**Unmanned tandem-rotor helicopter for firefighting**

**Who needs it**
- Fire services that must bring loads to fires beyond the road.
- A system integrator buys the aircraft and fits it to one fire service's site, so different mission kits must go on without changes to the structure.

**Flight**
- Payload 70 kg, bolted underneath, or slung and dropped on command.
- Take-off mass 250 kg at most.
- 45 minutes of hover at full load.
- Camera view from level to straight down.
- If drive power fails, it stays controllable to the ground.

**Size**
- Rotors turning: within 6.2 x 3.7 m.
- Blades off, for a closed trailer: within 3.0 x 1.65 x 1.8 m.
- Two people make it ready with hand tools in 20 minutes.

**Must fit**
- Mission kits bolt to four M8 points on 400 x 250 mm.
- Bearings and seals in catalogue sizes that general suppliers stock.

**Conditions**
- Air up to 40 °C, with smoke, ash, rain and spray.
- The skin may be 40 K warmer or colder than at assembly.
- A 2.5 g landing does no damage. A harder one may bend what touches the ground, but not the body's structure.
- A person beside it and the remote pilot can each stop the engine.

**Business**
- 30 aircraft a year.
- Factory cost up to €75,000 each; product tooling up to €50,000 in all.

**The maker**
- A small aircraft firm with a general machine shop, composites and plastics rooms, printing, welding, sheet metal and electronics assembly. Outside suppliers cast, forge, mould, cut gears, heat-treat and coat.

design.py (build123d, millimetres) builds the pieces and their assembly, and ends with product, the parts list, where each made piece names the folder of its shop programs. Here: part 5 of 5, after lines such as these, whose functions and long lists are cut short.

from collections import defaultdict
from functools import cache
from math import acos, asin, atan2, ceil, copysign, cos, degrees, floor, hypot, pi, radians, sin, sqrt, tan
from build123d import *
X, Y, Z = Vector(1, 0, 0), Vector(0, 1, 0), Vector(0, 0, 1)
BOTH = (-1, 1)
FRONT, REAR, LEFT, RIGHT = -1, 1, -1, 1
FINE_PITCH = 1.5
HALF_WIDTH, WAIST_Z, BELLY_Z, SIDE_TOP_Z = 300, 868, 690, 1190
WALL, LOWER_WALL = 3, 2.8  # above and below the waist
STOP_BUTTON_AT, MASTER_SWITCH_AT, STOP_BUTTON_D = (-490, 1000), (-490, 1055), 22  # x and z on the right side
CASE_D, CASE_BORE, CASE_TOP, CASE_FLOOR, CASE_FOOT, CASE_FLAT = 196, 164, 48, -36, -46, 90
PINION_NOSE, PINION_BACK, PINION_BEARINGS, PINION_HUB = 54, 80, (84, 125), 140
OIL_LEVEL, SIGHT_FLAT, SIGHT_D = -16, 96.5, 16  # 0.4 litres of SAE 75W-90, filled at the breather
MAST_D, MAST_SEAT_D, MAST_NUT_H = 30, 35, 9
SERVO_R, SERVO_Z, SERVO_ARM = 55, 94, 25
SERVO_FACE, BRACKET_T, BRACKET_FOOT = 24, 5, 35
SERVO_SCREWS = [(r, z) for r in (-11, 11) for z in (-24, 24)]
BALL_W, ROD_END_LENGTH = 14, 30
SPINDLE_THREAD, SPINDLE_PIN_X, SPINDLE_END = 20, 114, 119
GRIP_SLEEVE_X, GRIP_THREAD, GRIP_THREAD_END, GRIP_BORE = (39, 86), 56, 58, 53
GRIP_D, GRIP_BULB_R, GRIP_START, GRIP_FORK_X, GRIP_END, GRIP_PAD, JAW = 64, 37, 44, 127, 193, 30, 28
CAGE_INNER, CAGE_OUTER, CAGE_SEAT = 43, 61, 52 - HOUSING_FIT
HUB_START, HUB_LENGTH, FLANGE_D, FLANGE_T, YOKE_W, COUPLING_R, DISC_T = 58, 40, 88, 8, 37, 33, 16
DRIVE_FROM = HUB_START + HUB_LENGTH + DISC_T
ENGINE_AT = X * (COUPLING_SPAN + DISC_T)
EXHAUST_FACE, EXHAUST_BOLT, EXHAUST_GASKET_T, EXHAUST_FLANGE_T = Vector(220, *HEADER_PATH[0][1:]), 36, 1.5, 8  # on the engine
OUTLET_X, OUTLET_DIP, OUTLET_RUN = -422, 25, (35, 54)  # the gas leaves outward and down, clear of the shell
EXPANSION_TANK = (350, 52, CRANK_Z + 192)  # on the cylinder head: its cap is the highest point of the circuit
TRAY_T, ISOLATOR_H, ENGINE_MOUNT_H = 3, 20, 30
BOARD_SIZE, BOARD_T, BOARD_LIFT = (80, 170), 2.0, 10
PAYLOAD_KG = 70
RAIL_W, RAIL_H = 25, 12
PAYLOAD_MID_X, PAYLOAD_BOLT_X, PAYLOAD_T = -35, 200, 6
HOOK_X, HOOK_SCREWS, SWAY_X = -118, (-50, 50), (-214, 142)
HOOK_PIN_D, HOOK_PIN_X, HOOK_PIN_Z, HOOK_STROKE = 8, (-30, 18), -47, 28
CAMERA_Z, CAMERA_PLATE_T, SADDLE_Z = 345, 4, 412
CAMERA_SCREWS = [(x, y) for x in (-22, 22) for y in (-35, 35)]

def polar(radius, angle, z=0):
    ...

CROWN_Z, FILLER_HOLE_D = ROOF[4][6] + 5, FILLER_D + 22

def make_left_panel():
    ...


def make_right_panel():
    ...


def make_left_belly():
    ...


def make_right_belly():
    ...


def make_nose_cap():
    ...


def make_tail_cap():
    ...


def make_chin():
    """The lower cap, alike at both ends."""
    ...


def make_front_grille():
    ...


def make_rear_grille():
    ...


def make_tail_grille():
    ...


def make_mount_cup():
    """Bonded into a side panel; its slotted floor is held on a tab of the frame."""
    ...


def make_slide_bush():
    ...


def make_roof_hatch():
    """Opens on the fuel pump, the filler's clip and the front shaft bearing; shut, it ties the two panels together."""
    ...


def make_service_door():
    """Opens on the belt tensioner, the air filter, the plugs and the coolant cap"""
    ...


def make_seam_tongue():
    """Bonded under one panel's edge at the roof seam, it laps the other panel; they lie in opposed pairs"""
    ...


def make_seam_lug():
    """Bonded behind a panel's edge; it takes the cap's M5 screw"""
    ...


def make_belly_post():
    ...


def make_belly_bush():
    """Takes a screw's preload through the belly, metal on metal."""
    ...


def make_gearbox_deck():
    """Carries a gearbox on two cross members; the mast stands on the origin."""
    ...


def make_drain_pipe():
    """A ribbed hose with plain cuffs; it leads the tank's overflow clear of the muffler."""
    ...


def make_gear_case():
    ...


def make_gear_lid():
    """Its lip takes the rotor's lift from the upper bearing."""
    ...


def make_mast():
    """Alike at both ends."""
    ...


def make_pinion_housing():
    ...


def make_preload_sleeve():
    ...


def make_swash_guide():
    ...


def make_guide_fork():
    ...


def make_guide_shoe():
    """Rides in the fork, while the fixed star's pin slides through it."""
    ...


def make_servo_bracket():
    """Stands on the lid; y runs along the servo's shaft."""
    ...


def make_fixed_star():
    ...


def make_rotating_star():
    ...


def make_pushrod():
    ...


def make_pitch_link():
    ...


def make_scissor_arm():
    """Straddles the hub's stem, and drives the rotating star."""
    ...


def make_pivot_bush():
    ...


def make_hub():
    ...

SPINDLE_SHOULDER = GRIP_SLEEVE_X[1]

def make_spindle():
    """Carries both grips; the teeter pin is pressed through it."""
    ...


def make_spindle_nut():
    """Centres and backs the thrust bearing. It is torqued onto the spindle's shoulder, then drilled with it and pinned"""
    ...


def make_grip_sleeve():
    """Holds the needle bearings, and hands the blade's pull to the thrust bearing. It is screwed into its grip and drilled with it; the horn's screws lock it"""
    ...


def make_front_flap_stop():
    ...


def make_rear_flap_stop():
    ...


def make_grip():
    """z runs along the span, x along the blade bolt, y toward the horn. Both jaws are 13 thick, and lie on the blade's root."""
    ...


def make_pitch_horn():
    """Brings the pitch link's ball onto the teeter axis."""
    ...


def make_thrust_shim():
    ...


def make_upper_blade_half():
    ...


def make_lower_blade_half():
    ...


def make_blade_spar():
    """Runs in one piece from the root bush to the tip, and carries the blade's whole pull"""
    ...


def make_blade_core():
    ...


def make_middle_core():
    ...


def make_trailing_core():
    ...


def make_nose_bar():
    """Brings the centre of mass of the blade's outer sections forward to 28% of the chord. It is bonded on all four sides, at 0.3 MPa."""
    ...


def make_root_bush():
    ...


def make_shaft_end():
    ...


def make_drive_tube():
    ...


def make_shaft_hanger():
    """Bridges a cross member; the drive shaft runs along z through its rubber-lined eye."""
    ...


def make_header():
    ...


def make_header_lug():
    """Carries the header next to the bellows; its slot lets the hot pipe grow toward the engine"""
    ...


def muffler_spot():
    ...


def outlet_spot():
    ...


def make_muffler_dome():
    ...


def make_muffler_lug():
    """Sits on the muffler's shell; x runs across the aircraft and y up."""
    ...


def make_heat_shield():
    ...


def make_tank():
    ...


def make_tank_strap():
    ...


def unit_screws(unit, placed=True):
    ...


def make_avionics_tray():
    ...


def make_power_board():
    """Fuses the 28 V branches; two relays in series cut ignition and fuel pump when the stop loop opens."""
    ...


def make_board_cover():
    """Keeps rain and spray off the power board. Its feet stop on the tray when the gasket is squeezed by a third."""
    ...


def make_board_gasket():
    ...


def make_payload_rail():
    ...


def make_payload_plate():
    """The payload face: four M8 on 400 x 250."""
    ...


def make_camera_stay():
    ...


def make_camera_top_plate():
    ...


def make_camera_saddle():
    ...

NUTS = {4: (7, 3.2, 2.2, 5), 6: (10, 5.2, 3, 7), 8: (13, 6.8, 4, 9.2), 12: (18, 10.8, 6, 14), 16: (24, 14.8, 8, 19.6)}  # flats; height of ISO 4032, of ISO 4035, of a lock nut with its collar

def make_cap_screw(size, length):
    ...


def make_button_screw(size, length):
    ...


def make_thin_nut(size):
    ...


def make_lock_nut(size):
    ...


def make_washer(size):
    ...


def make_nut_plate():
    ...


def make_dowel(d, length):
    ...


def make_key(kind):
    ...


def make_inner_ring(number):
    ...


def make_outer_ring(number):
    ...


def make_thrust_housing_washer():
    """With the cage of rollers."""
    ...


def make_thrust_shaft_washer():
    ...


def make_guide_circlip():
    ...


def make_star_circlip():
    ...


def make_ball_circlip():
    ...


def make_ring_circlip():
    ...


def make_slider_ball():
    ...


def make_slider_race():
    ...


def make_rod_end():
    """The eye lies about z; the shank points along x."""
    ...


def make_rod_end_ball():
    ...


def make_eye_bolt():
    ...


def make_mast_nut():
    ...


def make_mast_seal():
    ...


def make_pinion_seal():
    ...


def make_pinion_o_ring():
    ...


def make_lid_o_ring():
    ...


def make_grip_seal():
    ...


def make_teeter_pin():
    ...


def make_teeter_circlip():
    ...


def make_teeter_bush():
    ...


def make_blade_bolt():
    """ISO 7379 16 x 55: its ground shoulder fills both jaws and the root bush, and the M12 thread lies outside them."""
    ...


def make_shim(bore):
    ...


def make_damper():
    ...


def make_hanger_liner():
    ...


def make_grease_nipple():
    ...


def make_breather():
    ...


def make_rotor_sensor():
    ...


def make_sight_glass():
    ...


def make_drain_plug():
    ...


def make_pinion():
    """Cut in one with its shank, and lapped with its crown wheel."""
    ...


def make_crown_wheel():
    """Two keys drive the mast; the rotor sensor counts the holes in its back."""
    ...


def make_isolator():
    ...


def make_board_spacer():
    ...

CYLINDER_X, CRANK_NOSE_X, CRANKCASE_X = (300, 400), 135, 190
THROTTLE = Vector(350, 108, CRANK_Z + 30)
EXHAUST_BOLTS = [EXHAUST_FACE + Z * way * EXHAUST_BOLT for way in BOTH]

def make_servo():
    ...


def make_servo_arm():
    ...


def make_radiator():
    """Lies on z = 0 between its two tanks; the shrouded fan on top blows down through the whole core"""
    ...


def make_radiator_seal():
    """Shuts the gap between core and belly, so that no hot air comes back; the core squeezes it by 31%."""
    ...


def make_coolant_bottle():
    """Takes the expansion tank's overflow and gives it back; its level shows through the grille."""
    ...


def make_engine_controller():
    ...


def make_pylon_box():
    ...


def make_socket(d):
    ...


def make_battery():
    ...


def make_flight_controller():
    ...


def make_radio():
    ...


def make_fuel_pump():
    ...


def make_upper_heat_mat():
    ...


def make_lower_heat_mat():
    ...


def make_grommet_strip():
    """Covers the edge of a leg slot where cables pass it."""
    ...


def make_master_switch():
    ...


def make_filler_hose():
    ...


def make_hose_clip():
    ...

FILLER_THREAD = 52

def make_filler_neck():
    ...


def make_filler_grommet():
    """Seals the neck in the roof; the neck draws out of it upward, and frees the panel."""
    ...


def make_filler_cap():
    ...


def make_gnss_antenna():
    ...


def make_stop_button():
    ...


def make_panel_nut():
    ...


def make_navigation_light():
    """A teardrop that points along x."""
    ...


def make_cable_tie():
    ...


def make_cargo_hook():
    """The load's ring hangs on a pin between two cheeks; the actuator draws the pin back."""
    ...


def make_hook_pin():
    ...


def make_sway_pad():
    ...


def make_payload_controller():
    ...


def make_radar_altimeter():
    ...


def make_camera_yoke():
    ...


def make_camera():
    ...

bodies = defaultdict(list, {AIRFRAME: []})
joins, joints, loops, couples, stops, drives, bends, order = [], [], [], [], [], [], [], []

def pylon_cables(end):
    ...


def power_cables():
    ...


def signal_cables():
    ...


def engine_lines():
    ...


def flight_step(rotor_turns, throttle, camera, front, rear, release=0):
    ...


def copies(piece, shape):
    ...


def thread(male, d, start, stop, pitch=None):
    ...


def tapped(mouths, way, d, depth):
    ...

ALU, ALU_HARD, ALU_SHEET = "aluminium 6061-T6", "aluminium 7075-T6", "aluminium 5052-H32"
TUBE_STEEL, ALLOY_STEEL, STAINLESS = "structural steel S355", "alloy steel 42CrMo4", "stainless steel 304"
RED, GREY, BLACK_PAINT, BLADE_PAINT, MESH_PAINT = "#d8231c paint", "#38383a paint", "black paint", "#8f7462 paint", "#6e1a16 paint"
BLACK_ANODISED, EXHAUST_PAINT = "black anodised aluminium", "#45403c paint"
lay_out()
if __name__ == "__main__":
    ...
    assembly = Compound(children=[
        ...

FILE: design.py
        *copies("Muffler dome", make_muffler_dome()),  # Muffler dome
        *copies("Header", make_header()),  # Header
        *copies("Muffler lug", make_muffler_lug()),  # Muffler lug
        *copies("Header lug", make_header_lug()),  # Header lug
        *copies("Cap screw M6x12", make_cap_screw(6, 12)),  # Cap screw M6x12
        *copies("Slide bush", make_slide_bush()),  # Slide bush
        *copies("Tank", make_tank()),  # Tank
        *copies("Tank strap", make_tank_strap()),  # Tank strap
        *copies("Heat shield", make_heat_shield()),  # Heat shield
        *copies("Cap screw M8x12", make_cap_screw(8, 12)),  # Cap screw M8x12
        *copies("Fuel pump", make_fuel_pump()),  # Fuel pump
        *copies("Filler hose", make_filler_hose()),  # Filler hose
        *copies("Hose clip", make_hose_clip()),  # Hose clip
        *copies("Engine controller", make_engine_controller()),  # Engine controller
        *copies("Radiator", make_radiator()),  # Radiator
        *copies("Radiator seal", make_radiator_seal()),  # Radiator seal
        *copies("Coolant bottle", make_coolant_bottle()),  # Coolant bottle
        *copies("Cap screw M5x12", make_cap_screw(5, 12)),  # Cap screw M5x12
        *copies("Isolator", make_isolator()),  # Isolator
        *copies("Avionics tray", make_avionics_tray()),  # Avionics tray
        *copies("Battery", make_battery()),  # Battery
        *copies("Flight controller", make_flight_controller()),  # Flight controller
        *copies("Radio", make_radio()),  # Radio
        *copies("Board spacer", make_board_spacer()),  # Board spacer
        *copies("Cap screw M3x6", make_cap_screw(3, 6)),  # Cap screw M3x6
        *copies("Power board", make_power_board()),  # Power board
        *copies("Board cover", make_board_cover()),  # Board cover
        *copies("Socket 18", make_socket(18)),  # Socket 18
        *copies("Socket 12", make_socket(12)),  # Socket 12
        *copies("Board gasket", make_board_gasket()),  # Board gasket
        *copies("Cap screw M4x20", make_cap_screw(4, 20)),  # Cap screw M4x20
        *copies("Lock nut M4", make_lock_nut(4)),  # Lock nut M4
        *copies("Bearing 6807 inner", make_inner_ring("6807")),  # Bearing 6807 inner
        *copies("Bearing 6807 outer", make_outer_ring("6807")),  # Bearing 6807 outer
        *copies("Hanger liner", make_hanger_liner()),  # Hanger liner
        *copies("Shaft hanger", make_shaft_hanger()),  # Shaft hanger
        *copies("Drive tube", make_drive_tube()),  # Drive tube
        *copies("Shaft end", make_shaft_end()),  # Shaft end
        *copies("Cap screw M6x45", make_cap_screw(6, 45)),  # Cap screw M6x45
        *copies("Bearing 32005 inner", make_inner_ring("32005")),  # Bearing 32005 inner
        *copies("Bearing 32005 outer", make_outer_ring("32005")),  # Bearing 32005 outer
        *copies("Preload sleeve", make_preload_sleeve()),  # Preload sleeve
        *copies("Pinion housing", make_pinion_housing()),  # Pinion housing
        *copies("Pinion seal", make_pinion_seal()),  # Pinion seal
        *copies("Pinion O ring", make_pinion_o_ring()),  # Pinion O ring
        *copies("Pinion", make_pinion()),  # Pinion
        *copies("Pinion shim", make_shim(25)),  # Pinion shim
        *copies("Cap screw M6x16", make_cap_screw(6, 16)),  # Cap screw M6x16
        *copies("Mast", make_mast()),  # Mast
        *copies("Bearing 6007 open inner", make_inner_ring("6007")),  # Bearing 6007 open inner
        *copies("Bearing 6007 open outer", make_outer_ring("6007")),  # Bearing 6007 open outer
        *copies("Bearing 6007 inner", make_inner_ring("6007")),  # Bearing 6007 inner
        *copies("Bearing 6007 outer", make_outer_ring("6007")),  # Bearing 6007 outer
        *copies("Crown key", make_key("crown")),  # Crown key
        *copies("Crown wheel", make_crown_wheel()),  # Crown wheel
        *copies("Crown shim", make_shim(MAST_SEAT_D)),  # Crown shim
        *copies("Mast nut", make_mast_nut()),  # Mast nut
        *copies("Gear case", make_gear_case()),  # Gear case
        *copies("Dowel 6x16", make_dowel(6, 16)),  # Dowel 6x16
        *copies("Gearbox deck", make_gearbox_deck()),  # Gearbox deck
        *copies("Drain plug", make_drain_plug()),  # Drain plug
        *copies("Sight glass", make_sight_glass()),  # Sight glass
        *copies("Gear lid", make_gear_lid()),  # Gear lid
        *copies("Lid O ring", make_lid_o_ring()),  # Lid O ring
        *copies("Mast seal", make_mast_seal()),  # Mast seal
        *copies("Cap screw M6x20", make_cap_screw(6, 20)),  # Cap screw M6x20
        *copies("Swash guide", make_swash_guide()),  # Swash guide
        *copies("Cap screw M4x12", make_cap_screw(4, 12)),  # Cap screw M4x12
        *copies("Rotor sensor", make_rotor_sensor()),  # Rotor sensor
        *copies("Breather", make_breather()),  # Breather
        *copies("Guide fork", make_guide_fork()),  # Guide fork
        *copies("Cap screw M5x10", make_cap_screw(5, 10)),  # Cap screw M5x10
        *copies("Pylon box", make_pylon_box()),  # Pylon box
        *copies("Cap screw M8x16", make_cap_screw(8, 16)),  # Cap screw M8x16
        *copies("Servo bracket", make_servo_bracket()),  # Servo bracket
        *copies("Servo", make_servo()),  # Servo
        *copies("Servo arm", make_servo_arm()),  # Servo arm
        *copies("Button screw M4x12", make_button_screw(4, 12)),  # Button screw M4x12
        *copies("Rotating star", make_rotating_star()),  # Rotating star
        *copies("Bearing 6814 inner", make_inner_ring("6814")),  # Bearing 6814 inner
        *copies("Bearing 6814 outer", make_outer_ring("6814")),  # Bearing 6814 outer
        *copies("Ring circlip", make_ring_circlip()),  # Ring circlip
        *copies("Fixed star", make_fixed_star()),  # Fixed star
        *copies("Slider ball", make_slider_ball()),  # Slider ball
        *copies("Slider race", make_slider_race()),  # Slider race
        *copies("Ball circlip", make_ball_circlip()),  # Ball circlip
        *copies("Dowel 8x40", make_dowel(8, 40)),  # Dowel 8x40
        *copies("Guide shoe", make_guide_shoe()),  # Guide shoe
        *copies("Star circlip", make_star_circlip()),  # Star circlip
        *copies("Guide circlip", make_guide_circlip()),  # Guide circlip
        *copies("Pushrod", make_pushrod()),  # Pushrod
        *copies("Rod end", make_rod_end()),  # Rod end
        *copies("Rod end ball", make_rod_end_ball()),  # Rod end ball
        *copies("Cap screw M6x25", make_cap_screw(6, 25)),  # Cap screw M6x25
        *copies("Spindle", make_spindle()),  # Spindle
        *copies("Teeter bush", make_teeter_bush()),  # Teeter bush
        *copies("Hub", make_hub()),  # Hub
        *copies("Teeter pin", make_teeter_pin()),  # Teeter pin
        *copies("Teeter circlip", make_teeter_circlip()),  # Teeter circlip
        *copies("Grease nipple", make_grease_nipple()),  # Grease nipple
        *copies("Damper", make_damper()),  # Damper
        *copies("Front flap stop", make_front_flap_stop()),  # Front flap stop
        *copies("Grip", make_grip()),  # Grip
        *copies("Grip sleeve", make_grip_sleeve()),  # Grip sleeve
        *copies("Grip seal", make_grip_seal()),  # Grip seal
        *copies("Bearing NKI25 inner", make_inner_ring("NKI25")),  # Bearing NKI25 inner
        *copies("Bearing NKI25 outer", make_outer_ring("NKI25")),  # Bearing NKI25 outer
        *copies("Pitch horn", make_pitch_horn()),  # Pitch horn
        *copies("Cap screw M5x20", make_cap_screw(5, 20)),  # Cap screw M5x20
        *copies("Thrust shim", make_thrust_shim()),  # Thrust shim
        *copies("Thrust housing washer", make_thrust_housing_washer()),  # Thrust housing washer
        *copies("Thrust shaft washer", make_thrust_shaft_washer()),  # Thrust shaft washer
        *copies("Spindle nut", make_spindle_nut()),  # Spindle nut
        *copies("Dowel 3x30", make_dowel(3, 30)),  # Dowel 3x30
        *copies("Cap screw M8x55", make_cap_screw(8, 55)),  # Cap screw M8x55
        *copies("Lock nut M8", make_lock_nut(8)),  # Lock nut M8
        *copies("Scissor arm", make_scissor_arm()),  # Scissor arm
        *copies("Eye bolt", make_eye_bolt()),  # Eye bolt
        *copies("Dowel 6x20", make_dowel(6, 20)),  # Dowel 6x20
        *copies("Pivot bush", make_pivot_bush()),  # Pivot bush
        *copies("Cap screw M8x75", make_cap_screw(8, 75)),  # Cap screw M8x75
        *copies("Pitch link", make_pitch_link()),  # Pitch link
        *copies("Rear flap stop", make_rear_flap_stop()),  # Rear flap stop
        *copies("Left panel", make_left_panel()),  # Left panel
        *copies("Mount cup", make_mount_cup()),  # Mount cup
        *copies("Nut plate", make_nut_plate()),  # Nut plate
        *copies("Seam tongue", make_seam_tongue()),  # Seam tongue
        *copies("Front grille", make_front_grille()),  # Front grille
        *copies("Rear grille", make_rear_grille()),  # Rear grille
        *copies("Seam lug", make_seam_lug()),  # Seam lug
        *copies("GNSS antenna", make_gnss_antenna()),  # GNSS antenna
        *copies("Upper heat mat", make_upper_heat_mat()),  # Upper heat mat
        *copies("Filler grommet", make_filler_grommet()),  # Filler grommet
        *copies("Right panel", make_right_panel()),  # Right panel
        *copies("Stop button", make_stop_button()),  # Stop button
        *copies("Panel nut", make_panel_nut()),  # Panel nut
        *copies("Master switch", make_master_switch()),  # Master switch
        *copies("Filler neck", make_filler_neck()),  # Filler neck
        *copies("Filler cap", make_filler_cap()),  # Filler cap
        *copies("Roof hatch", make_roof_hatch()),  # Roof hatch
        *copies("Service door", make_service_door()),  # Service door
        *copies("Belly post", make_belly_post()),  # Belly post
        *copies("Left belly", make_left_belly()),  # Left belly
        *copies("Grommet strip", make_grommet_strip()),  # Grommet strip
        *copies("Lower heat mat", make_lower_heat_mat()),  # Lower heat mat
        *copies("Right belly", make_right_belly()),  # Right belly
        *copies("Drain pipe", make_drain_pipe()),  # Drain pipe
        *copies("Cable tie", make_cable_tie()),  # Cable tie
        *copies("Belly bush", make_belly_bush()),  # Belly bush
        *copies("Washer M8", make_washer(8)),  # Washer M8
        *copies("Nose cap", make_nose_cap()),  # Nose cap
        *copies("Navigation light", make_navigation_light()),  # Navigation light
        *copies("Chin", make_chin()),  # Chin
        *copies("Button screw M5x10", make_button_screw(5, 10)),  # Button screw M5x10
        *copies("Tail cap", make_tail_cap()),  # Tail cap
        *copies("Tail grille", make_tail_grille()),  # Tail grille
        *copies("Payload rail", make_payload_rail()),  # Payload rail
        *copies("Cap screw M8x70", make_cap_screw(8, 70)),  # Cap screw M8x70
        *copies("Payload plate", make_payload_plate()),  # Payload plate
        *copies("Cargo hook", make_cargo_hook()),  # Cargo hook
        *copies("Hook pin", make_hook_pin()),  # Hook pin
        *copies("Sway pad", make_sway_pad()),  # Sway pad
        *copies("Thin nut M12", make_thin_nut(12)),  # Thin nut M12
        *copies("Camera stay", make_camera_stay()),  # Camera stay
        *copies("Camera top plate", make_camera_top_plate()),  # Camera top plate
        *copies("Camera saddle", make_camera_saddle()),  # Camera saddle
        *copies("Camera yoke", make_camera_yoke()),  # Camera yoke
        *copies("Camera", make_camera()),  # Camera
        *copies("Cap screw M8x60", make_cap_screw(8, 60)),  # Cap screw M8x60
        *copies("Payload controller", make_payload_controller()),  # Payload controller
        *copies("Radar altimeter", make_radar_altimeter()),  # Radar altimeter
        *copies("Lower blade half", make_lower_blade_half()),  # Lower blade half
        *copies("Blade spar", make_blade_spar()),  # Blade spar
        *copies("Dowel 4x16", make_dowel(4, 16)),  # Dowel 4x16
        *copies("Blade core", make_blade_core()),  # Blade core
        *copies("Middle core", make_middle_core()),  # Middle core
        *copies("Trailing core", make_trailing_core()),  # Trailing core
        *copies("Nose bar", make_nose_bar()),  # Nose bar
        *copies("Root bush", make_root_bush()),  # Root bush
        *copies("Upper blade half", make_upper_blade_half()),  # Upper blade half
        *copies("Blade bolt", make_blade_bolt()),  # Blade bolt
    ])

    product = {
        "name": "X16 firefighting unmanned tandem-rotor helicopter",
        "yearly": 30,
        "pieces": {
            "Lower longeron": {"folder": "lower_longeron", "material": TUBE_STEEL, "finish": BLACK_PAINT},
            "Upper longeron": {"folder": "upper_longeron", "material": TUBE_STEEL, "finish": BLACK_PAINT},
            "Post": {"folder": "post", "material": TUBE_STEEL, "finish": BLACK_PAINT},
            "End post": {"folder": "end_post", "material": TUBE_STEEL, "finish": BLACK_PAINT},
            "End diagonal": {"folder": "end_diagonal", "material": TUBE_STEEL, "finish": BLACK_PAINT},
            "Diagonal": {"folder": "diagonal", "material": TUBE_STEEL, "finish": BLACK_PAINT},
            "Shell tab": {"folder": "shell_tab", "material": TUBE_STEEL, "finish": BLACK_PAINT},
            "Muffler tab": {"folder": "muffler_tab", "material": TUBE_STEEL, "finish": BLACK_PAINT},
            "Cross member": {"folder": "cross_member", "material": TUBE_STEEL, "finish": BLACK_PAINT},
            "Deck bearer": {"folder": "deck_bearer", "material": TUBE_STEEL, "finish": BLACK_PAINT},
            "Radiator bearer": {"folder": "radiator_bearer", "material": TUBE_STEEL, "finish": BLACK_PAINT},
            "Cage bearer": {"folder": "cage_bearer", "material": TUBE_STEEL, "finish": BLACK_PAINT},
            "Top brace": {"folder": "top_brace", "material": TUBE_STEEL, "finish": BLACK_PAINT},
            "Leg strut": {"folder": "leg_strut", "material": TUBE_STEEL, "finish": BLACK_PAINT},
            "Leg socket": {"folder": "leg_socket", "material": TUBE_STEEL, "finish": BLACK_PAINT},
            "Spreader": {"folder": "spreader", "material": TUBE_STEEL, "finish": BLACK_PAINT},
            "Clinch nut M8": {"bought": "self-clinching nut M8", "finish": "zinc steel", "grams": 4, "threads": [thread(False, 8, Z * 5.5, Z * -0.9)]},
            "Cable saddle": {"bought": "adhesive cable saddle 46 x 18", "finish": "black plastic", "material": "PA6", "grams": 6},
            "Clinch nut M6": {"bought": "CLINCH M6"},
            "Skid sleeve": {"folder": "skid_sleeve", "material": ALU, "finish": BLACK_PAINT},
            "Leg": {"folder": "leg", "material": ALU, "finish": BLACK_PAINT},
            "Video antenna": {"bought": "video antenna with band clamp for 40 mm tube", "finish": "black plastic", "grams": 110},
            "Command antenna": {"bought": "command antenna with band clamp for 40 mm tube", "finish": "black plastic", "grams": 60},
            "Wheel lug": {"folder": "wheel_lug", "material": ALU, "finish": BLACK_PAINT},
            "Wheel socket": {"folder": "wheel_socket", "material": ALU, "finish": BLACK_PAINT},
            "Skid": {"folder": "skid", "material": ALU, "finish": BLACK_PAINT},
            "Skid tip": {"folder": "skid_tip", "material": ALU, "finish": BLACK_PAINT},
            "Button screw M6x55": {"bought": "ISO7380 M6x55", "finish": "blackened steel"},
            "Lock nut M6": {"bought": "ISO7040 M6"},
            "Leg ring": {"folder": "leg_ring", "material": ALU, "finish": "aluminium"},
            "Button screw M6x50": {"bought": "ISO7380 M6x50", "finish": "blackened steel"},
            "Large pulley": {"folder": "large_pulley", "material": ALU_HARD, "finish": BLACK_ANODISED},
            "Freewheel": {"bought": "sprag freewheel CSK 30 PP, keyed inside and out, 138 N m", "finish": "steel", "grams": 130},
            "Freewheel inner": {"bought": "sprag freewheel CSK 30 PP, keyed inside and out, 138 N m", "finish": "steel", "grams": 80},
            "Freewheel key": {"bought": "parallel key DIN 6885 A 6 x 6 x 50", "finish": "steel", "material": "steel C45"},
            "Centre shaft": {"folder": "centre_shaft", "material": ALLOY_STEEL, "finish": "blackened steel"},
            "Sprag key": {"bought": "parallel key DIN 6885-3 B 8 x 5 x 54", "finish": "steel", "material": "steel C45"},
            "Pulley key": {"bought": "parallel key DIN 6885 A 8 x 7 x 45", "finish": "steel", "material": "steel C45"},
            "Pulley spacer": {"folder": "pulley_spacer", "material": ALLOY_STEEL, "finish": "blackened steel"},
            "Bearing 6205 inner": {"bought": "BEARING 6205"},
            "Bearing 6205 outer": {"bought": "BEARING 6205"},
            "Input shaft": {"folder": "input_shaft", "material": ALLOY_STEEL, "finish": "blackened steel"},
            "Pulley flange": {"folder": "pulley_flange", "material": STAINLESS, "finish": "stainless steel"},
            "Small pulley": {"folder": "small_pulley", "material": ALU_HARD, "finish": BLACK_ANODISED},
            "Idler axle": {"folder": "idler_axle", "material": ALLOY_STEEL, "finish": "blackened steel", "threads": [thread(True, 12, Z * way * (CAGE_OUTER - 2), Z * way * (CAGE_OUTER + 16)) for way in BOTH]},
            "Bearing 6201 inner": {"bought": "BEARING 6201"},
            "Bearing 6201 outer": {"bought": "BEARING 6201"},
            "Idler roller": {"folder": "idler_roller", "material": ALU, "finish": "aluminium"},
            "Idler spacer": {"folder": "idler_spacer", "material": ALU, "finish": "aluminium"},
            "Cage plate": {"folder": "cage_plate", "material": ALU, "finish": "aluminium"},
            "Belt": {"bought": "carbon-cord toothed belt 896-8M-50, 60 kW", "finish": "black rubber", "material": "rubber CR", "grams": 250},
            "Washer M12": {"bought": "ISO7089 M12"},
            "Lock nut M12": {"bought": "ISO7040 M12"},
            "Hub key": {"bought": "parallel key DIN 6885 A 6 x 6 x 32", "finish": "steel", "material": "steel C45"},
            "Coupling hub": {"folder": "coupling_hub", "material": ALLOY_STEEL, "finish": "blackened steel"},
            "Washer M16": {"bought": "ISO7089 M16"},
            "Thin nut M16x1.5": {"bought": "all-metal self-locking thin nut M16 x 1.5", "finish": "zinc steel", "material": "steel C45", "grams": 20, "threads": [thread(False, 16, (0, 0, 0), (0, 0, NUTS[16][2]), FINE_PITCH)]},
            "Tension bolt": {"bought": "ISO4017 M6x35"},
            "Thin nut M6": {"bought": "ISO4035 M6"},
            "Cage spacer": {"folder": "cage_spacer", "material": ALU, "finish": "aluminium"},
            "Cap screw M8x35": {"bought": "ISO4762 M8x35"},
            "Flex disc": {"bought": "flexible coupling disc 88 x 16 with four steel bushes on 66, 120 N m", "finish": "black plastic", "grams": 170},
            "Coupling sleeve": {"folder": "coupling_sleeve", "material": ALLOY_STEEL, "finish": "blackened steel"},
            "Cap screw M8x25": {"bought": "ISO4762 M8x25"},
            "Engine mount": {"bought": "anti-vibration bobbin 40 x 30, M8 stud and M8 insert", "finish": "black plastic", "grams": 85, "threads": [thread(True, 8, Z * 0, Z * -12), *tapped([Z * ENGINE_MOUNT_H], -Z, 8, 11)]},
            "Engine": {"bought": "two-stroke twin engine 600 cc, 43 kW at 6300 rpm, water-cooled, with starter motor and 28 V 1 kW generator", "finish": "aluminium", "grams": 33400, "threads": [*tapped([THROTTLE + Vector(way * 27, 0, 32) for way in BOTH], -Z, 4, 10), *tapped(EXHAUST_BOLTS, X, 8, 16), thread(False, 16, EXPANSION_TANK, Vector(EXPANSION_TANK) - Z * 14, FINE_PITCH)]},
            "Crankshaft": {"bought": "two-stroke twin engine 600 cc, 43 kW at 6300 rpm, water-cooled, with starter motor and 28 V 1 kW generator", "finish": "aluminium", "grams": 600, "threads": tapped([Z * CRANK_NOSE_X], Z, 8, 24)},
            "Throttle spindle": {"bought": "two-stroke twin engine 600 cc, 43 kW at 6300 rpm, water-cooled, with starter motor and 28 V 1 kW generator", "finish": "aluminium", "grams": 20},
            "Crank key": {"bought": "parallel key DIN 6885 A 8 x 7 x 28", "finish": "steel", "material": "steel C45"},
            "Clutch": {"bought": "centrifugal clutch, 100 N m, engages at 2800 rpm, 1:10 taper bore", "finish": "blackened steel", "grams": 1400},
            "Clutch drum": {"bought": "centrifugal clutch, 100 N m, engages at 2800 rpm, 1:10 taper bore", "finish": "blackened steel", "grams": 1000, "threads": tapped([polar(COUPLING_R, a, DRIVE_FROM) for a in (0, 180)], Z, 8, 14)},
            "Throttle servo": {"bought": "servo 28 V, 3 N m, CAN", "finish": "black plastic", "grams": 85},
            "Throttle servo shaft": {"bought": "servo 28 V, 3 N m, CAN", "finish": "black plastic", "grams": 5},
            "Cap screw M4x10": {"bought": "ISO4762 M4x10"},
            "Expansion tank": {"bought": "coolant expansion tank with 0.9 bar recovery cap, M16 x 1.5", "finish": "aluminium", "grams": 160, "threads": [thread(True, 16, Z * 0, Z * -12, FINE_PITCH)]},
            "Cap screw M8x20": {"bought": "ISO4762 M8x20"},
            "Exhaust flange": {"folder": "exhaust_flange", "material": STAINLESS, "finish": "stainless steel"},
            "Exhaust bellows": {"bought": "lined exhaust bellows 38 x 110 with a weld end and a band clamp", "finish": "stainless steel", "material": STAINLESS, "grams": 225},
            "Exhaust gasket": {"bought": "two-bolt exhaust gasket 35 x 72, graphite on steel", "finish": "steel", "grams": 9},
            "Muffler shell": {"folder": "muffler_shell", "material": STAINLESS, "finish": EXHAUST_PAINT},
            "Muffler baffle": {"folder": "muffler_baffle", "material": STAINLESS, "finish": EXHAUST_PAINT},
            "Muffler cap": {"folder": "muffler_cap", "material": STAINLESS, "finish": EXHAUST_PAINT},
            "Tailpipe": {"folder": "tailpipe", "material": STAINLESS, "finish": EXHAUST_PAINT},
            "Muffler dome": {"folder": "muffler_dome", "material": STAINLESS, "finish": EXHAUST_PAINT},
            "Header": {"folder": "header", "material": STAINLESS, "finish": EXHAUST_PAINT},
            "Muffler lug": {"folder": "muffler_lug", "material": STAINLESS, "finish": EXHAUST_PAINT},
            "Header lug": {"folder": "header_lug", "material": STAINLESS, "finish": EXHAUST_PAINT},
            "Cap screw M6x12": {"bought": "ISO4762 M6x12"},
            "Slide bush": {"folder": "slide_bush", "material": "stainless steel 303", "finish": "stainless steel"},
            "Tank": {"folder": "tank", "material": "HDPE", "finish": "white plastic"},
            "Tank strap": {"folder": "tank_strap", "material": STAINLESS, "finish": "stainless steel"},
            "Heat shield": {"folder": "heat_shield", "material": STAINLESS, "finish": EXHAUST_PAINT},
            "Cap screw M8x12": {"bought": "ISO4762 M8x12"},
            "Fuel pump": {"bought": "in-tank fuel pump 28 V 2 A with level sender, vent and barbed push-in seal", "finish": "black plastic", "grams": 420},
            "Filler hose": {"bought": "fuel filler hose 43 x 52", "finish": "black rubber", "material": "rubber NBR", "grams": 200},
            "Hose clip": {"bought": "worm-drive hose clip 40-60", "finish": "stainless steel", "grams": 25},
            "Engine controller": {"bought": "engine control unit with ignition, starter relay and 28 V 36 A regulator", "finish": "light grey paint", "grams": 1100},
            "Radiator": {"bought": "aluminium radiator, core 314 x 348 x 56, with shrouded 305 mm brushless fan 28 V 350 W", "finish": "aluminium", "grams": 4700},
            "Radiator seal": {"bought": "self-adhesive closed-cell foam strip 10 x 9", "finish": "black rubber", "material": "foam", "grams": 18},
            "Coolant bottle": {"bought": "coolant overflow bottle 0.5 l", "finish": "white plastic", "grams": 120},
            "Cap screw M5x12": {"bought": "ISO4762 M5x12"},
            "Isolator": {"bought": "anti-vibration bobbin 25 x 20, M8 stud and M8 insert", "finish": "black plastic", "grams": 30, "threads": [thread(True, 8, Z * 0, Z * -12), *tapped([Z * ISOLATOR_H], -Z, 8, 11)]},
            "Avionics tray": {"folder": "avionics_tray", "material": ALU, "finish": BLACK_ANODISED},
            "Battery": {"bought": "LiFePO4 battery 25.6 V 10 Ah with protection board, thermistor, main fuse, fused 3 A standby outlet and remote on-off input", "finish": "dark grey plastic", "grams": 2900, "threads": tapped(unit_screws("Battery", placed=False), Z, 4, 9)},
            "Flight controller": {"bought": "flight controller 28 V 10 W with two diode-coupled supply inputs, gyros, accelerometers, barometer and dual GNSS", "finish": "dark grey plastic", "grams": 450, "threads": tapped(unit_screws("Flight controller", placed=False), Z, 4, 9)},
            "Radio": {"bought": "command and video radio 28 V 20 W with independent stop channel and a hand-held stop transmitter for the helper", "finish": "dark grey plastic", "grams": 380, "threads": tapped(unit_screws("Radio", placed=False), Z, 4, 9)},
            "Board spacer": {"bought": "hexagon spacer M3 x 10, tapped through", "finish": "brass", "grams": 2, "threads": tapped([Z * 0], Z, 3, BOARD_LIFT)},
            "Cap screw M3x6": {"bought": "ISO4762 M3x6"},
            "Power board": {"folder": "power_board", "material": "FR4", "finish": "green plastic"},
            "Board cover": {"folder": "board_cover", "material": "PA12", "finish": "dark grey plastic"},
            "Socket 18": {"bought": "keyed screw-locked panel socket 18 mm, 60 A, IP67, with pigtail", "finish": "black plastic", "grams": 30},
            "Socket 12": {"bought": "keyed screw-locked panel socket 12 mm, 16 A, IP67, with pigtail", "finish": "black plastic", "grams": 12},
            "Board gasket": {"bought": "self-adhesive closed-cell foam strip 3 x 3", "finish": "black rubber", "material": "foam", "grams": 1},
            "Cap screw M4x20": {"bought": "ISO4762 M4x20"},
            "Lock nut M4": {"bought": "ISO10511 M4"},
            "Bearing 6807 inner": {"bought": "deep-groove ball bearing 61807-2RS, 35 x 47 x 7", "finish": "steel", "grams": 11},
            "Bearing 6807 outer": {"bought": "deep-groove ball bearing 61807-2RS, 35 x 47 x 7", "finish": "steel", "grams": 18},
            "Hanger liner": {"bought": "rubber bearing liner 47 x 55 x 16", "finish": "black rubber", "material": "rubber NBR", "grams": 14},
            "Shaft hanger": {"folder": "shaft_hanger", "material": ALU, "finish": "aluminium"},
            "Drive tube": {"folder": "drive_tube", "material": ALLOY_STEEL, "finish": "blackened steel"},
            "Shaft end": {"folder": "shaft_end", "material": ALLOY_STEEL, "finish": "blackened steel"},
            "Cap screw M6x45": {"bought": "ISO4762 M6x45"},
            "Bearing 32005 inner": {"bought": "tapered roller bearing 32005 X, 25 x 47 x 15", "finish": "steel", "grams": 70},
            "Bearing 32005 outer": {"bought": "tapered roller bearing 32005 X, 25 x 47 x 15", "finish": "steel", "grams": 42},
            "Preload sleeve": {"folder": "preload_sleeve", "material": ALLOY_STEEL, "finish": "blackened steel"},
            "Pinion housing": {"folder": "pinion_housing", "material": ALU, "finish": "aluminium"},
            "Pinion seal": {"bought": "radial shaft seal 35 x 47 x 7", "finish": "black rubber", "material": "rubber FKM", "grams": 11},
            "Pinion O ring": {"bought": "O-ring 56 x 2", "finish": "black rubber", "material": "rubber NBR", "grams": 1},
            "Pinion": {"bought": "spiral bevel shank pinion, module 3, 17 teeth, carburised and ground", "finish": "steel", "material": "case-hardening steel 16MnCr5", "grams": 650, "threads": [thread(True, 16, Z * (PINION_HUB + HUB_LENGTH), Z * (PINION_HUB + HUB_LENGTH + 14), FINE_PITCH)]},
            "Pinion shim": {"bought": "shim ring DIN 988 25 x 35 x 0.5", "finish": "steel", "grams": 2},
            "Cap screw M6x16": {"bought": "ISO4762 M6x16"},
            "Mast": {"folder": "mast", "material": ALLOY_STEEL, "finish": "blackened steel"},
            "Bearing 6007 open inner": {"bought": "deep-groove ball bearing 6007, open, in the oil bath, 35 x 62 x 14", "finish": "steel", "grams": 60},
            "Bearing 6007 open outer": {"bought": "deep-groove ball bearing 6007, open, in the oil bath, 35 x 62 x 14", "finish": "steel", "grams": 95},
            "Bearing 6007 inner": {"bought": "deep-groove ball bearing 6007-2RS, sealed and greased for life, 35 x 62 x 14", "finish": "steel", "grams": 60},
            "Bearing 6007 outer": {"bought": "deep-groove ball bearing 6007-2RS, sealed and greased for life, 35 x 62 x 14", "finish": "steel", "grams": 95},
            "Crown key": {"bought": "parallel key DIN 6885 A 10 x 8 x 32", "finish": "steel", "material": "steel C45"},
            "Crown wheel": {"bought": "spiral bevel wheel, module 3, 51 teeth, carburised and ground", "finish": "steel", "material": "case-hardening steel 16MnCr5", "grams": 1950},
            "Crown shim": {"bought": "shim ring DIN 988 35 x 45 x 0.5", "finish": "steel", "grams": 2.5},
            "Mast nut": {"bought": "bearing lock nut KMK 7 with integral locking insert, M35 x 1.5", "finish": "steel", "grams": 70, "threads": [thread(False, 35, Z * 0, Z * MAST_NUT_H, FINE_PITCH)]},
            "Gear case": {"folder": "gear_case", "material": ALU, "finish": "aluminium", "threads": [thread(False, SIGHT_D, (SIGHT_FLAT, 0, OIL_LEVEL), (CASE_BORE / 2, 0, OIL_LEVEL), FINE_PITCH)]},
            "Dowel 6x16": {"bought": "ISO2338 6x16"},
            "Gearbox deck": {"folder": "gearbox_deck", "material": ALU, "finish": "aluminium"},
            "Drain plug": {"bought": "magnetic drain plug M10 with captive seal", "finish": "zinc steel", "grams": 16, "threads": [thread(True, 10, Z * 0, Z * -9)]},
            "Sight glass": {"bought": "oil sight glass M16 x 1.5 with captive seal", "finish": "brass", "grams": 20, "threads": [thread(True, SIGHT_D, Z * 0, Z * -9, FINE_PITCH)]},
            "Gear lid": {"folder": "gear_lid", "material": ALU, "finish": "aluminium"},
            "Lid O ring": {"bought": "O-ring 160 x 2", "finish": "black rubber", "material": "rubber NBR", "grams": 2},
            "Mast seal": {"bought": "radial shaft seal 30 x 42 x 7", "finish": "black rubber", "material": "rubber FKM", "grams": 10},
            "Cap screw M6x20": {"bought": "ISO4762 M6x20"},
            "Swash guide": {"folder": "swash_guide", "material": ALU_HARD, "finish": BLACK_ANODISED},
            "Cap screw M4x12": {"bought": "ISO4762 M4x12"},
            "Rotor sensor": {"bought": "Hall speed sensor M8, 5 V", "finish": "stainless steel", "grams": 18, "threads": [thread(True, 8, Z * 0, Z * -16.5)]},
            "Breather": {"bought": "gearbox breather M8", "finish": "brass", "grams": 14, "threads": [thread(True, 8, Z * 0, Z * -10)]},
            "Guide fork": {"folder": "guide_fork", "material": STAINLESS, "finish": "stainless steel"},
            "Cap screw M5x10": {"bought": "ISO4762 M5x10"},
            "Pylon box": {"bought": "distribution box with eight keyed M12 sockets and an electronic fuse for each outlet, 28 V 16 A, IP67", "finish": "black plastic", "grams": 170},
            "Cap screw M8x16": {"bought": "ISO4762 M8x16"},
            "Servo bracket": {"folder": "servo_bracket", "material": ALU, "finish": "aluminium"},
            "Servo": {"bought": "brushless servo actuator 28 V, 15 N m, absolute encoder, CAN, with 25 mm arm", "finish": "black plastic", "grams": 490, "threads": tapped([(r, SERVO_FACE, z) for r, z in SERVO_SCREWS], Y, 4, 9)},
            "Servo arm": {"bought": "brushless servo actuator 28 V, 15 N m, absolute encoder, CAN, with 25 mm arm", "finish": "black plastic", "grams": 30, "threads": tapped([(SERVO_ARM, BALL_W / 2, 0)], Y, 6, 8)},
            "Button screw M4x12": {"bought": "ISO7380 M4x12"},
            "Rotating star": {"folder": "rotating_star", "material": ALU_HARD, "finish": BLACK_ANODISED},
            "Bearing 6814 inner": {"bought": "deep-groove ball bearing 61814-2RS, 70 x 90 x 10", "finish": "steel", "grams": 58},
            "Bearing 6814 outer": {"bought": "deep-groove ball bearing 61814-2RS, 70 x 90 x 10", "finish": "steel", "grams": 80},
            "Ring circlip": {"bought": "circlip DIN 472 90 x 3", "finish": "blackened steel", "material": "spring steel", "grams": 31, "flexible": True},
            "Fixed star": {"folder": "fixed_star", "material": ALU_HARD, "finish": BLACK_ANODISED},
            "Slider ball": {"bought": "spherical plain bearing GE 35 FW, PTFE-lined, 35 x 62 x 35", "finish": "steel", "grams": 210},
            "Slider race": {"bought": "spherical plain bearing GE 35 FW, PTFE-lined, 35 x 62 x 35", "finish": "steel", "grams": 150},
            "Ball circlip": {"bought": "circlip DIN 472 62 x 2", "finish": "blackened steel", "material": "spring steel", "grams": 11, "flexible": True},
            "Dowel 8x40": {"bought": "ISO2338 8x40"},
            "Guide shoe": {"folder": "guide_shoe", "material": "acetal (POM)", "finish": "black plastic"},
            "Star circlip": {"bought": "circlip DIN 471 70 x 2.5", "finish": "blackened steel", "material": "spring steel", "grams": 22, "flexible": True},
            "Guide circlip": {"bought": "flat-wire snap ring WR 35 x 1.5", "finish": "blackened steel", "material": "spring steel", "grams": 3, "flexible": True},

            "Pushrod": {"folder": "pushrod", "material": "stainless steel 303", "finish": "stainless steel"},
            "Rod end": {"bought": "rod end M6 female with wide ball, PTFE-lined", "finish": "steel", "grams": 18, "threads": tapped([X * ROD_END_LENGTH], -X, 6, 15)},
            "Rod end ball": {"bought": "rod end M6 female with wide ball, PTFE-lined", "finish": "steel", "grams": 7},
            "Cap screw M6x25": {"bought": "ISO4762 M6x25"},
            "Spindle": {"folder": "spindle", "material": ALLOY_STEEL, "finish": "blackened steel", "threads": [thread(True, SPINDLE_THREAD, Z * way * (SPINDLE_SHOULDER + 3), Z * way * SPINDLE_END, FINE_PITCH) for way in BOTH]},
            "Teeter bush": {"bought": "PTFE-lined flanged wrapped bush 16 x 18 x 12", "finish": "bronze", "grams": 7},
            "Hub": {"folder": "hub", "material": ALU_HARD, "finish": BLACK_ANODISED},
            "Teeter pin": {"bought": "hardened and ground pivot pin 16 m6 x 74 with two circlip grooves", "finish": "steel", "material": "bearing steel 100Cr6", "grams": 116},
            "Teeter circlip": {"bought": "circlip DIN 471 16 x 1", "finish": "blackened steel", "material": "spring steel", "grams": 0.7, "flexible": True},
            "Grease nipple": {"bought": "grease nipple M6, long", "finish": "blackened steel", "grams": 7, "threads": [thread(True, 6, Z * 0, Z * -6)]},
            "Damper": {"bought": "rubber damper ring 30 x 48 x 12, 80 Shore A", "finish": "black rubber", "material": "rubber NBR", "grams": 15},
            "Front flap stop": {"folder": "front_flap_stop", "material": ALLOY_STEEL, "finish": "blackened steel"},
            "Grip": {"folder": "grip", "material": ALU_HARD, "finish": BLACK_ANODISED, "threads": [thread(False, GRIP_THREAD, Z * GRIP_START, Z * (GRIP_THREAD_END + 1), FINE_PITCH)]},
            "Grip sleeve": {"folder": "grip_sleeve", "material": ALU_HARD, "finish": BLACK_ANODISED, "threads": [thread(True, GRIP_THREAD, Z * (GRIP_START + 3), Z * GRIP_THREAD_END, FINE_PITCH)]},
            "Grip seal": {"bought": "sealing ring G 30 x 40 x 4", "finish": "black rubber", "material": "rubber NBR", "grams": 4},
            "Bearing NKI25 inner": {"bought": "needle roller bearing NKI 25/20, 25 x 38 x 20", "finish": "steel", "grams": 26},
            "Bearing NKI25 outer": {"bought": "needle roller bearing NKI 25/20, 25 x 38 x 20", "finish": "steel", "grams": 50},
            "Pitch horn": {"folder": "pitch_horn", "material": ALU_HARD, "finish": BLACK_ANODISED},
            "Cap screw M5x20": {"bought": "ISO4762 M5x20"},
            "Thrust shim": {"folder": "thrust_shim", "material": STAINLESS, "finish": "stainless steel"},
            "Thrust housing washer": {"bought": "cylindrical roller thrust bearing 81206, 30 x 52 x 16, C 64 kN, C0 140 kN", "finish": "steel", "grams": 78},
            "Thrust shaft washer": {"bought": "cylindrical roller thrust bearing 81206, 30 x 52 x 16, C 64 kN, C0 140 kN", "finish": "steel", "grams": 47},
            "Spindle nut": {"folder": "spindle_nut", "material": ALLOY_STEEL, "finish": "blackened steel", "threads": [thread(False, SPINDLE_THREAD, Z * SPINDLE_SHOULDER, Z * (SPINDLE_END - 1), FINE_PITCH)]},
            "Dowel 3x30": {"bought": "ISO2338 3x30"},
            "Cap screw M8x55": {"bought": "ISO4762 M8x55"},
            "Lock nut M8": {"bought": "ISO7040 M8"},
            "Scissor arm": {"folder": "scissor_arm", "material": ALU_HARD, "finish": BLACK_ANODISED},
            "Eye bolt": {"bought": "eye bolt DIN 444 B M6 x 40", "finish": "stainless steel", "grams": 12, "threads": [thread(True, 6, X * 22, X * 40)]},
            "Dowel 6x20": {"bought": "ISO2338 6x20"},
            "Pivot bush": {"folder": "pivot_bush", "material": "phosphor bronze", "finish": "bronze"},
            "Cap screw M8x75": {"bought": "ISO4762 M8x75"},
            "Pitch link": {"folder": "pitch_link", "material": "stainless steel 303", "finish": "stainless steel"},
            "Rear flap stop": {"folder": "rear_flap_stop", "material": ALLOY_STEEL, "finish": "blackened steel"},
            "Left panel": {"folder": "left_panel", "material": "ASA", "finish": RED},
            "Mount cup": {"folder": "mount_cup", "material": ALU, "finish": BLACK_ANODISED},
            "Nut plate": {"bought": "adhesive-bonded nut plate M5", "finish": "stainless steel", "grams": 3, "threads": tapped([Z * 0], -Z, 5, 6)},
            "Seam tongue": {"folder": "seam_tongue", "material": ALU, "finish": "aluminium"},
            "Front grille": {"folder": "front_grille", "material": ALU_SHEET, "finish": MESH_PAINT},
            "Rear grille": {"folder": "rear_grille", "material": ALU_SHEET, "finish": MESH_PAINT},
            "Seam lug": {"folder": "seam_lug", "material": ALU, "finish": "aluminium"},
            "GNSS antenna": {"bought": "GNSS antenna with bonding flange", "finish": "light grey plastic", "grams": 70},
            "Upper heat mat": {"bought": "self-adhesive aluminised heat mat 750 x 55 x 1, folded round the port's edge", "finish": "aluminium", "grams": 20},
            "Filler grommet": {"bought": "rubber grommet 60 for a 66 mm hole", "finish": "black rubber", "material": "rubber NBR", "grams": 12},
            "Right panel": {"folder": "right_panel", "material": "ASA", "finish": RED},
            "Stop button": {"bought": "emergency stop button 22 mm, normally closed, IP65", "finish": "red plastic", "grams": 55, "threads": [thread(True, STOP_BUTTON_D, Z * 0, Z * -16, FINE_PITCH)]},
            "Panel nut": {"bought": "panel nut M22 x 1.5", "finish": "black plastic", "grams": 3, "threads": [thread(False, STOP_BUTTON_D, Z * -WALL, Z * (-WALL - 7), FINE_PITCH)]},
            "Master switch": {"bought": "key switch 22 mm, on-off, IP65", "finish": "black plastic", "grams": 60, "threads": [thread(True, STOP_BUTTON_D, Z * 0, Z * -16, FINE_PITCH)]},
            "Filler neck": {"bought": "fuel filler neck for 44 mm hose, M52 x 2", "finish": "black plastic", "grams": 60, "threads": [thread(False, FILLER_THREAD, Z * (CROWN_Z + 2), Z * (CROWN_Z - 16), 2)]},
            "Filler cap": {"bought": "fuel cap M52 x 2 with captive seal", "finish": "black plastic", "grams": 120, "threads": [thread(True, FILLER_THREAD, Z * (CROWN_Z + 2), Z * (CROWN_Z - 12), 2)]},
            "Roof hatch": {"folder": "roof_hatch", "material": ALU_SHEET, "finish": RED},
            "Service door": {"folder": "service_door", "material": ALU_SHEET, "finish": RED},
            "Belly post": {"folder": "belly_post", "material": ALU, "finish": "aluminium"},
            "Left belly": {"folder": "left_belly", "material": "ASA", "finish": GREY},
            "Grommet strip": {"bought": "grommet strip for 3 mm sheet, 168 long", "finish": "black rubber", "material": "rubber EPDM", "grams": 4},
            "Lower heat mat": {"bought": "self-adhesive aluminised heat mat 750 x 130 x 1, folded round the port's edge", "finish": "aluminium", "grams": 45},
            "Right belly": {"folder": "right_belly", "material": "ASA", "finish": GREY},
            "Drain pipe": {"bought": "ribbed fuel drain hose 25 x 30 with plain cuffs", "finish": "grey plastic", "material": "PA6", "grams": 120},
            "Cable tie": {"bought": "cable tie 4.8 x 300", "finish": "black plastic", "material": "PA6", "grams": 2, "flexible": True},
            "Belly bush": {"folder": "belly_bush", "material": STAINLESS, "finish": "stainless steel"},
            "Washer M8": {"bought": "large washer ISO 7093 M8, 8.4 x 24 x 2", "finish": "zinc steel", "grams": 6},
            "Nose cap": {"folder": "nose_cap", "material": "ASA", "finish": RED},
            "Navigation light": {"bought": "LED navigation and strobe light 28 V 3 W", "finish": "#2a2c26 plastic", "grams": 60},
            "Chin": {"folder": "chin", "material": "ASA", "finish": GREY},
            "Button screw M5x10": {"bought": "ISO7380 M5x10"},
            "Tail cap": {"folder": "tail_cap", "material": "ASA", "finish": RED},
            "Tail grille": {"folder": "tail_grille", "material": ALU_SHEET, "finish": RED},
            "Payload rail": {"folder": "payload_rail", "material": ALU, "finish": BLACK_ANODISED},
            "Cap screw M8x70": {"bought": "ISO4762 M8x70"},
            "Payload plate": {"folder": "payload_plate", "material": ALU, "finish": BLACK_ANODISED},
            "Cargo hook": {"bought": "cargo release with sliding 8 mm pin and 28 V 400 N actuator, holds 250 kg", "finish": "dark grey paint", "grams": 500, "threads": tapped([X * x for x in HOOK_SCREWS], -Z, 8, 14)},
            "Hook pin": {"bought": "cargo release with sliding 8 mm pin and 28 V 400 N actuator, holds 250 kg", "finish": "steel", "grams": 20},
            "Sway pad": {"bought": "swivel pad M12, 62 mm", "finish": "black plastic", "grams": 110, "threads": [thread(True, 12, Z * 15, Z * -44)]},
            "Thin nut M12": {"bought": "ISO4035 M12"},
            "Camera stay": {"folder": "camera_stay", "material": ALU, "finish": BLACK_PAINT},
            "Camera top plate": {"folder": "camera_top_plate", "material": ALU, "finish": BLACK_PAINT},
            "Camera saddle": {"folder": "camera_saddle", "material": ALU, "finish": BLACK_PAINT},
            "Camera yoke": {"bought": "daylight and thermal camera with tilt servo, 28 V 25 W", "finish": "black paint", "grams": 800, "threads": tapped([(x, y, SADDLE_Z - CAMERA_Z) for x, y in CAMERA_SCREWS], -Z, 5, 9)},
            "Camera": {"bought": "daylight and thermal camera with tilt servo, 28 V 25 W", "finish": "black paint", "grams": 1500},
            "Cap screw M8x60": {"bought": "ISO4762 M8x60"},
            "Payload controller": {"bought": "payload control box 28 V 15 W", "finish": "black paint", "grams": 600, "threads": tapped([(0, -45, -100)], Z, 8, 14)},
            "Radar altimeter": {"bought": "radar altimeter 28 V 3 W", "finish": "dark grey plastic", "grams": 280, "threads": [thread(True, 8, Z * 0, Z * 12)]},
            "Lower blade half": {"folder": "lower_blade_half", "material": "phenolic laminate", "finish": BLADE_PAINT},
            "Blade spar": {"folder": "blade_spar", "material": ALU_HARD, "finish": "aluminium"},
            "Dowel 4x16": {"bought": "ISO2338 4x16", "finish": "blackened steel"},
            "Blade core": {"folder": "blade_core", "material": "foam", "finish": "white plastic"},
            "Middle core": {"folder": "middle_core", "material": "foam", "finish": "white plastic"},
            "Trailing core": {"folder": "trailing_core", "material": "foam", "finish": "white plastic"},
            "Nose bar": {"folder": "nose_bar", "material": "brass C360", "finish": "brass"},
            "Root bush": {"folder": "root_bush", "material": "stainless steel 303", "finish": "stainless steel"},
            "Upper blade half": {"folder": "upper_blade_half", "material": "phenolic laminate", "finish": BLADE_PAINT},
            "Blade bolt": {"bought": "shoulder screw ISO 7379 16 x 55, M12, class 12.9", "finish": "blackened steel", "material": ALLOY_STEEL, "grams": 138, "threads": [thread(True, 12, Z * -55, Z * -73)]},
        },
        "bodies": dict(bodies),
        # Bought dowels, wrapped bushes, liners and lip seals are drawn without their oversize, and clinch nuts without their knurl
        # Screws in tapped holes are set with locking compound, and the pinion hubs' keyways with sealant; neither is listed
        "joins": joins,
        "joints": joints,
        "stops": stops,
        "loops": loops,
        "couples": couples,
        "bends": bends,
        "drives": drives,
        "tools": [{"on": "Hook pin-1", "at": [HOOK_X, 0, BELLY_Z - RAIL_H - PAYLOAD_T + HOOK_PIN_Z], "payload_kg": PAYLOAD_KG}],
        "carries": [{"on": ["Hook pin-1"], "newtons": round(PAYLOAD_KG * 9.81)}],
        "balances": True,
        # Supply rails
        #   28 V bus: generator and regulator, 36 A, and the 25.6 V battery, 60 A (100 A for seconds); each on a 9 mm cable (2 x 6 mm2) to the power board
        #     the hover takes 27 A; every lead enters the board's sealed cover by a screw-locked socket, and ends in a latching plug
        #   28 V to each pylon, fused 15 A: a 7 mm cable (2 x 2.5 mm2) to the pylon box, which fuses each swash servo (4 A peak) at 5 A, each light and the sensor at 0.5 A
        #   28 V fan, fused 15 A: 12.5 A; 7 mm cable
        #   28 V engine, fused 10 A and cut by two stop relays in series: ignition 3 A, fuel pump 2 A, throttle servo 0.7 A; 6 mm cable
        #   28 V flight controller 0.4 A and 28 V radio 0.7 A, each on its own 3 A fuse; the controller has a second feed from the battery; 4 mm cables
        #   28 V payload, fused 7.5 A: payload controller 0.5 A, camera 0.9 A, altimeter 0.1 A, hook actuator 3.5 A; 5 mm cable
        #   25.6 V starter, 80 A for seconds: battery to the relay in the engine controller, and on to the starter; 10 mm cables
        # Drivers and inputs
        #   swash servos: own drivers and absolute encoders; power and CAN on a 5 mm lead each from the pylon box
        #   rotor sensors and lights: 4 mm leads to the pylon box; a 5 mm trunk joins each box to the flight controller
        #   plugs, throttle servo, fan speed, fuel pump with its sender, generator: a lead each from the engine controller, which is on CAN
        #   camera with its tilt servo, altimeter, hook: a lead each from the payload controller, which is on CAN
        #   antennas: 4 mm coaxial cables to the flight controller and the radio
        #   stop button and the radio's stop contact: in series with the coils of both stop relays; the swash servos stay powered for autorotation
        #   master switch: a 4 mm lead to the battery's on-off input
        # Between the saddles the harness is tied to the frame every 150 mm; ties and hose clips of these lines are left out
        "cables": [*power_cables(), *signal_cables(), *pylon_cables(FRONT), *pylon_cables(REAR), *engine_lines()],
        "order": order,
        "show": [
            flight_step(0.2, 40, 0, front=[0], rear=[0]),  # run up
            flight_step(0.4, 75, -20, front=[32], rear=[32]),  # climb
            flight_step(0.6, 65, -60, front=[22, 0, 0.9], rear=[28, 0, 0.9]),  # fly to the fire, and look down at it
            flight_step(0.8, 60, -80, front=[26, 0.9], rear=[26, -0.9], release=HOOK_STROKE),  # turn above it, and drop the load
            flight_step(1.0, 30, -20, front=[0], rear=[0]),  # sink
        ],
        "spec": {
            "grams": 165000,
            "volts": 28,
            "watts": 1000,
            "flows": [{"of": "exhaust gas", "bar": 0.2, "in": list(ENGINE_AT + EXHAUST_FACE - X * 6), "out": list((muffler_spot() * outlet_spot() * Pos(0, 0, OUTLET_RUN[1] - 4)).position)}],
        },
    }
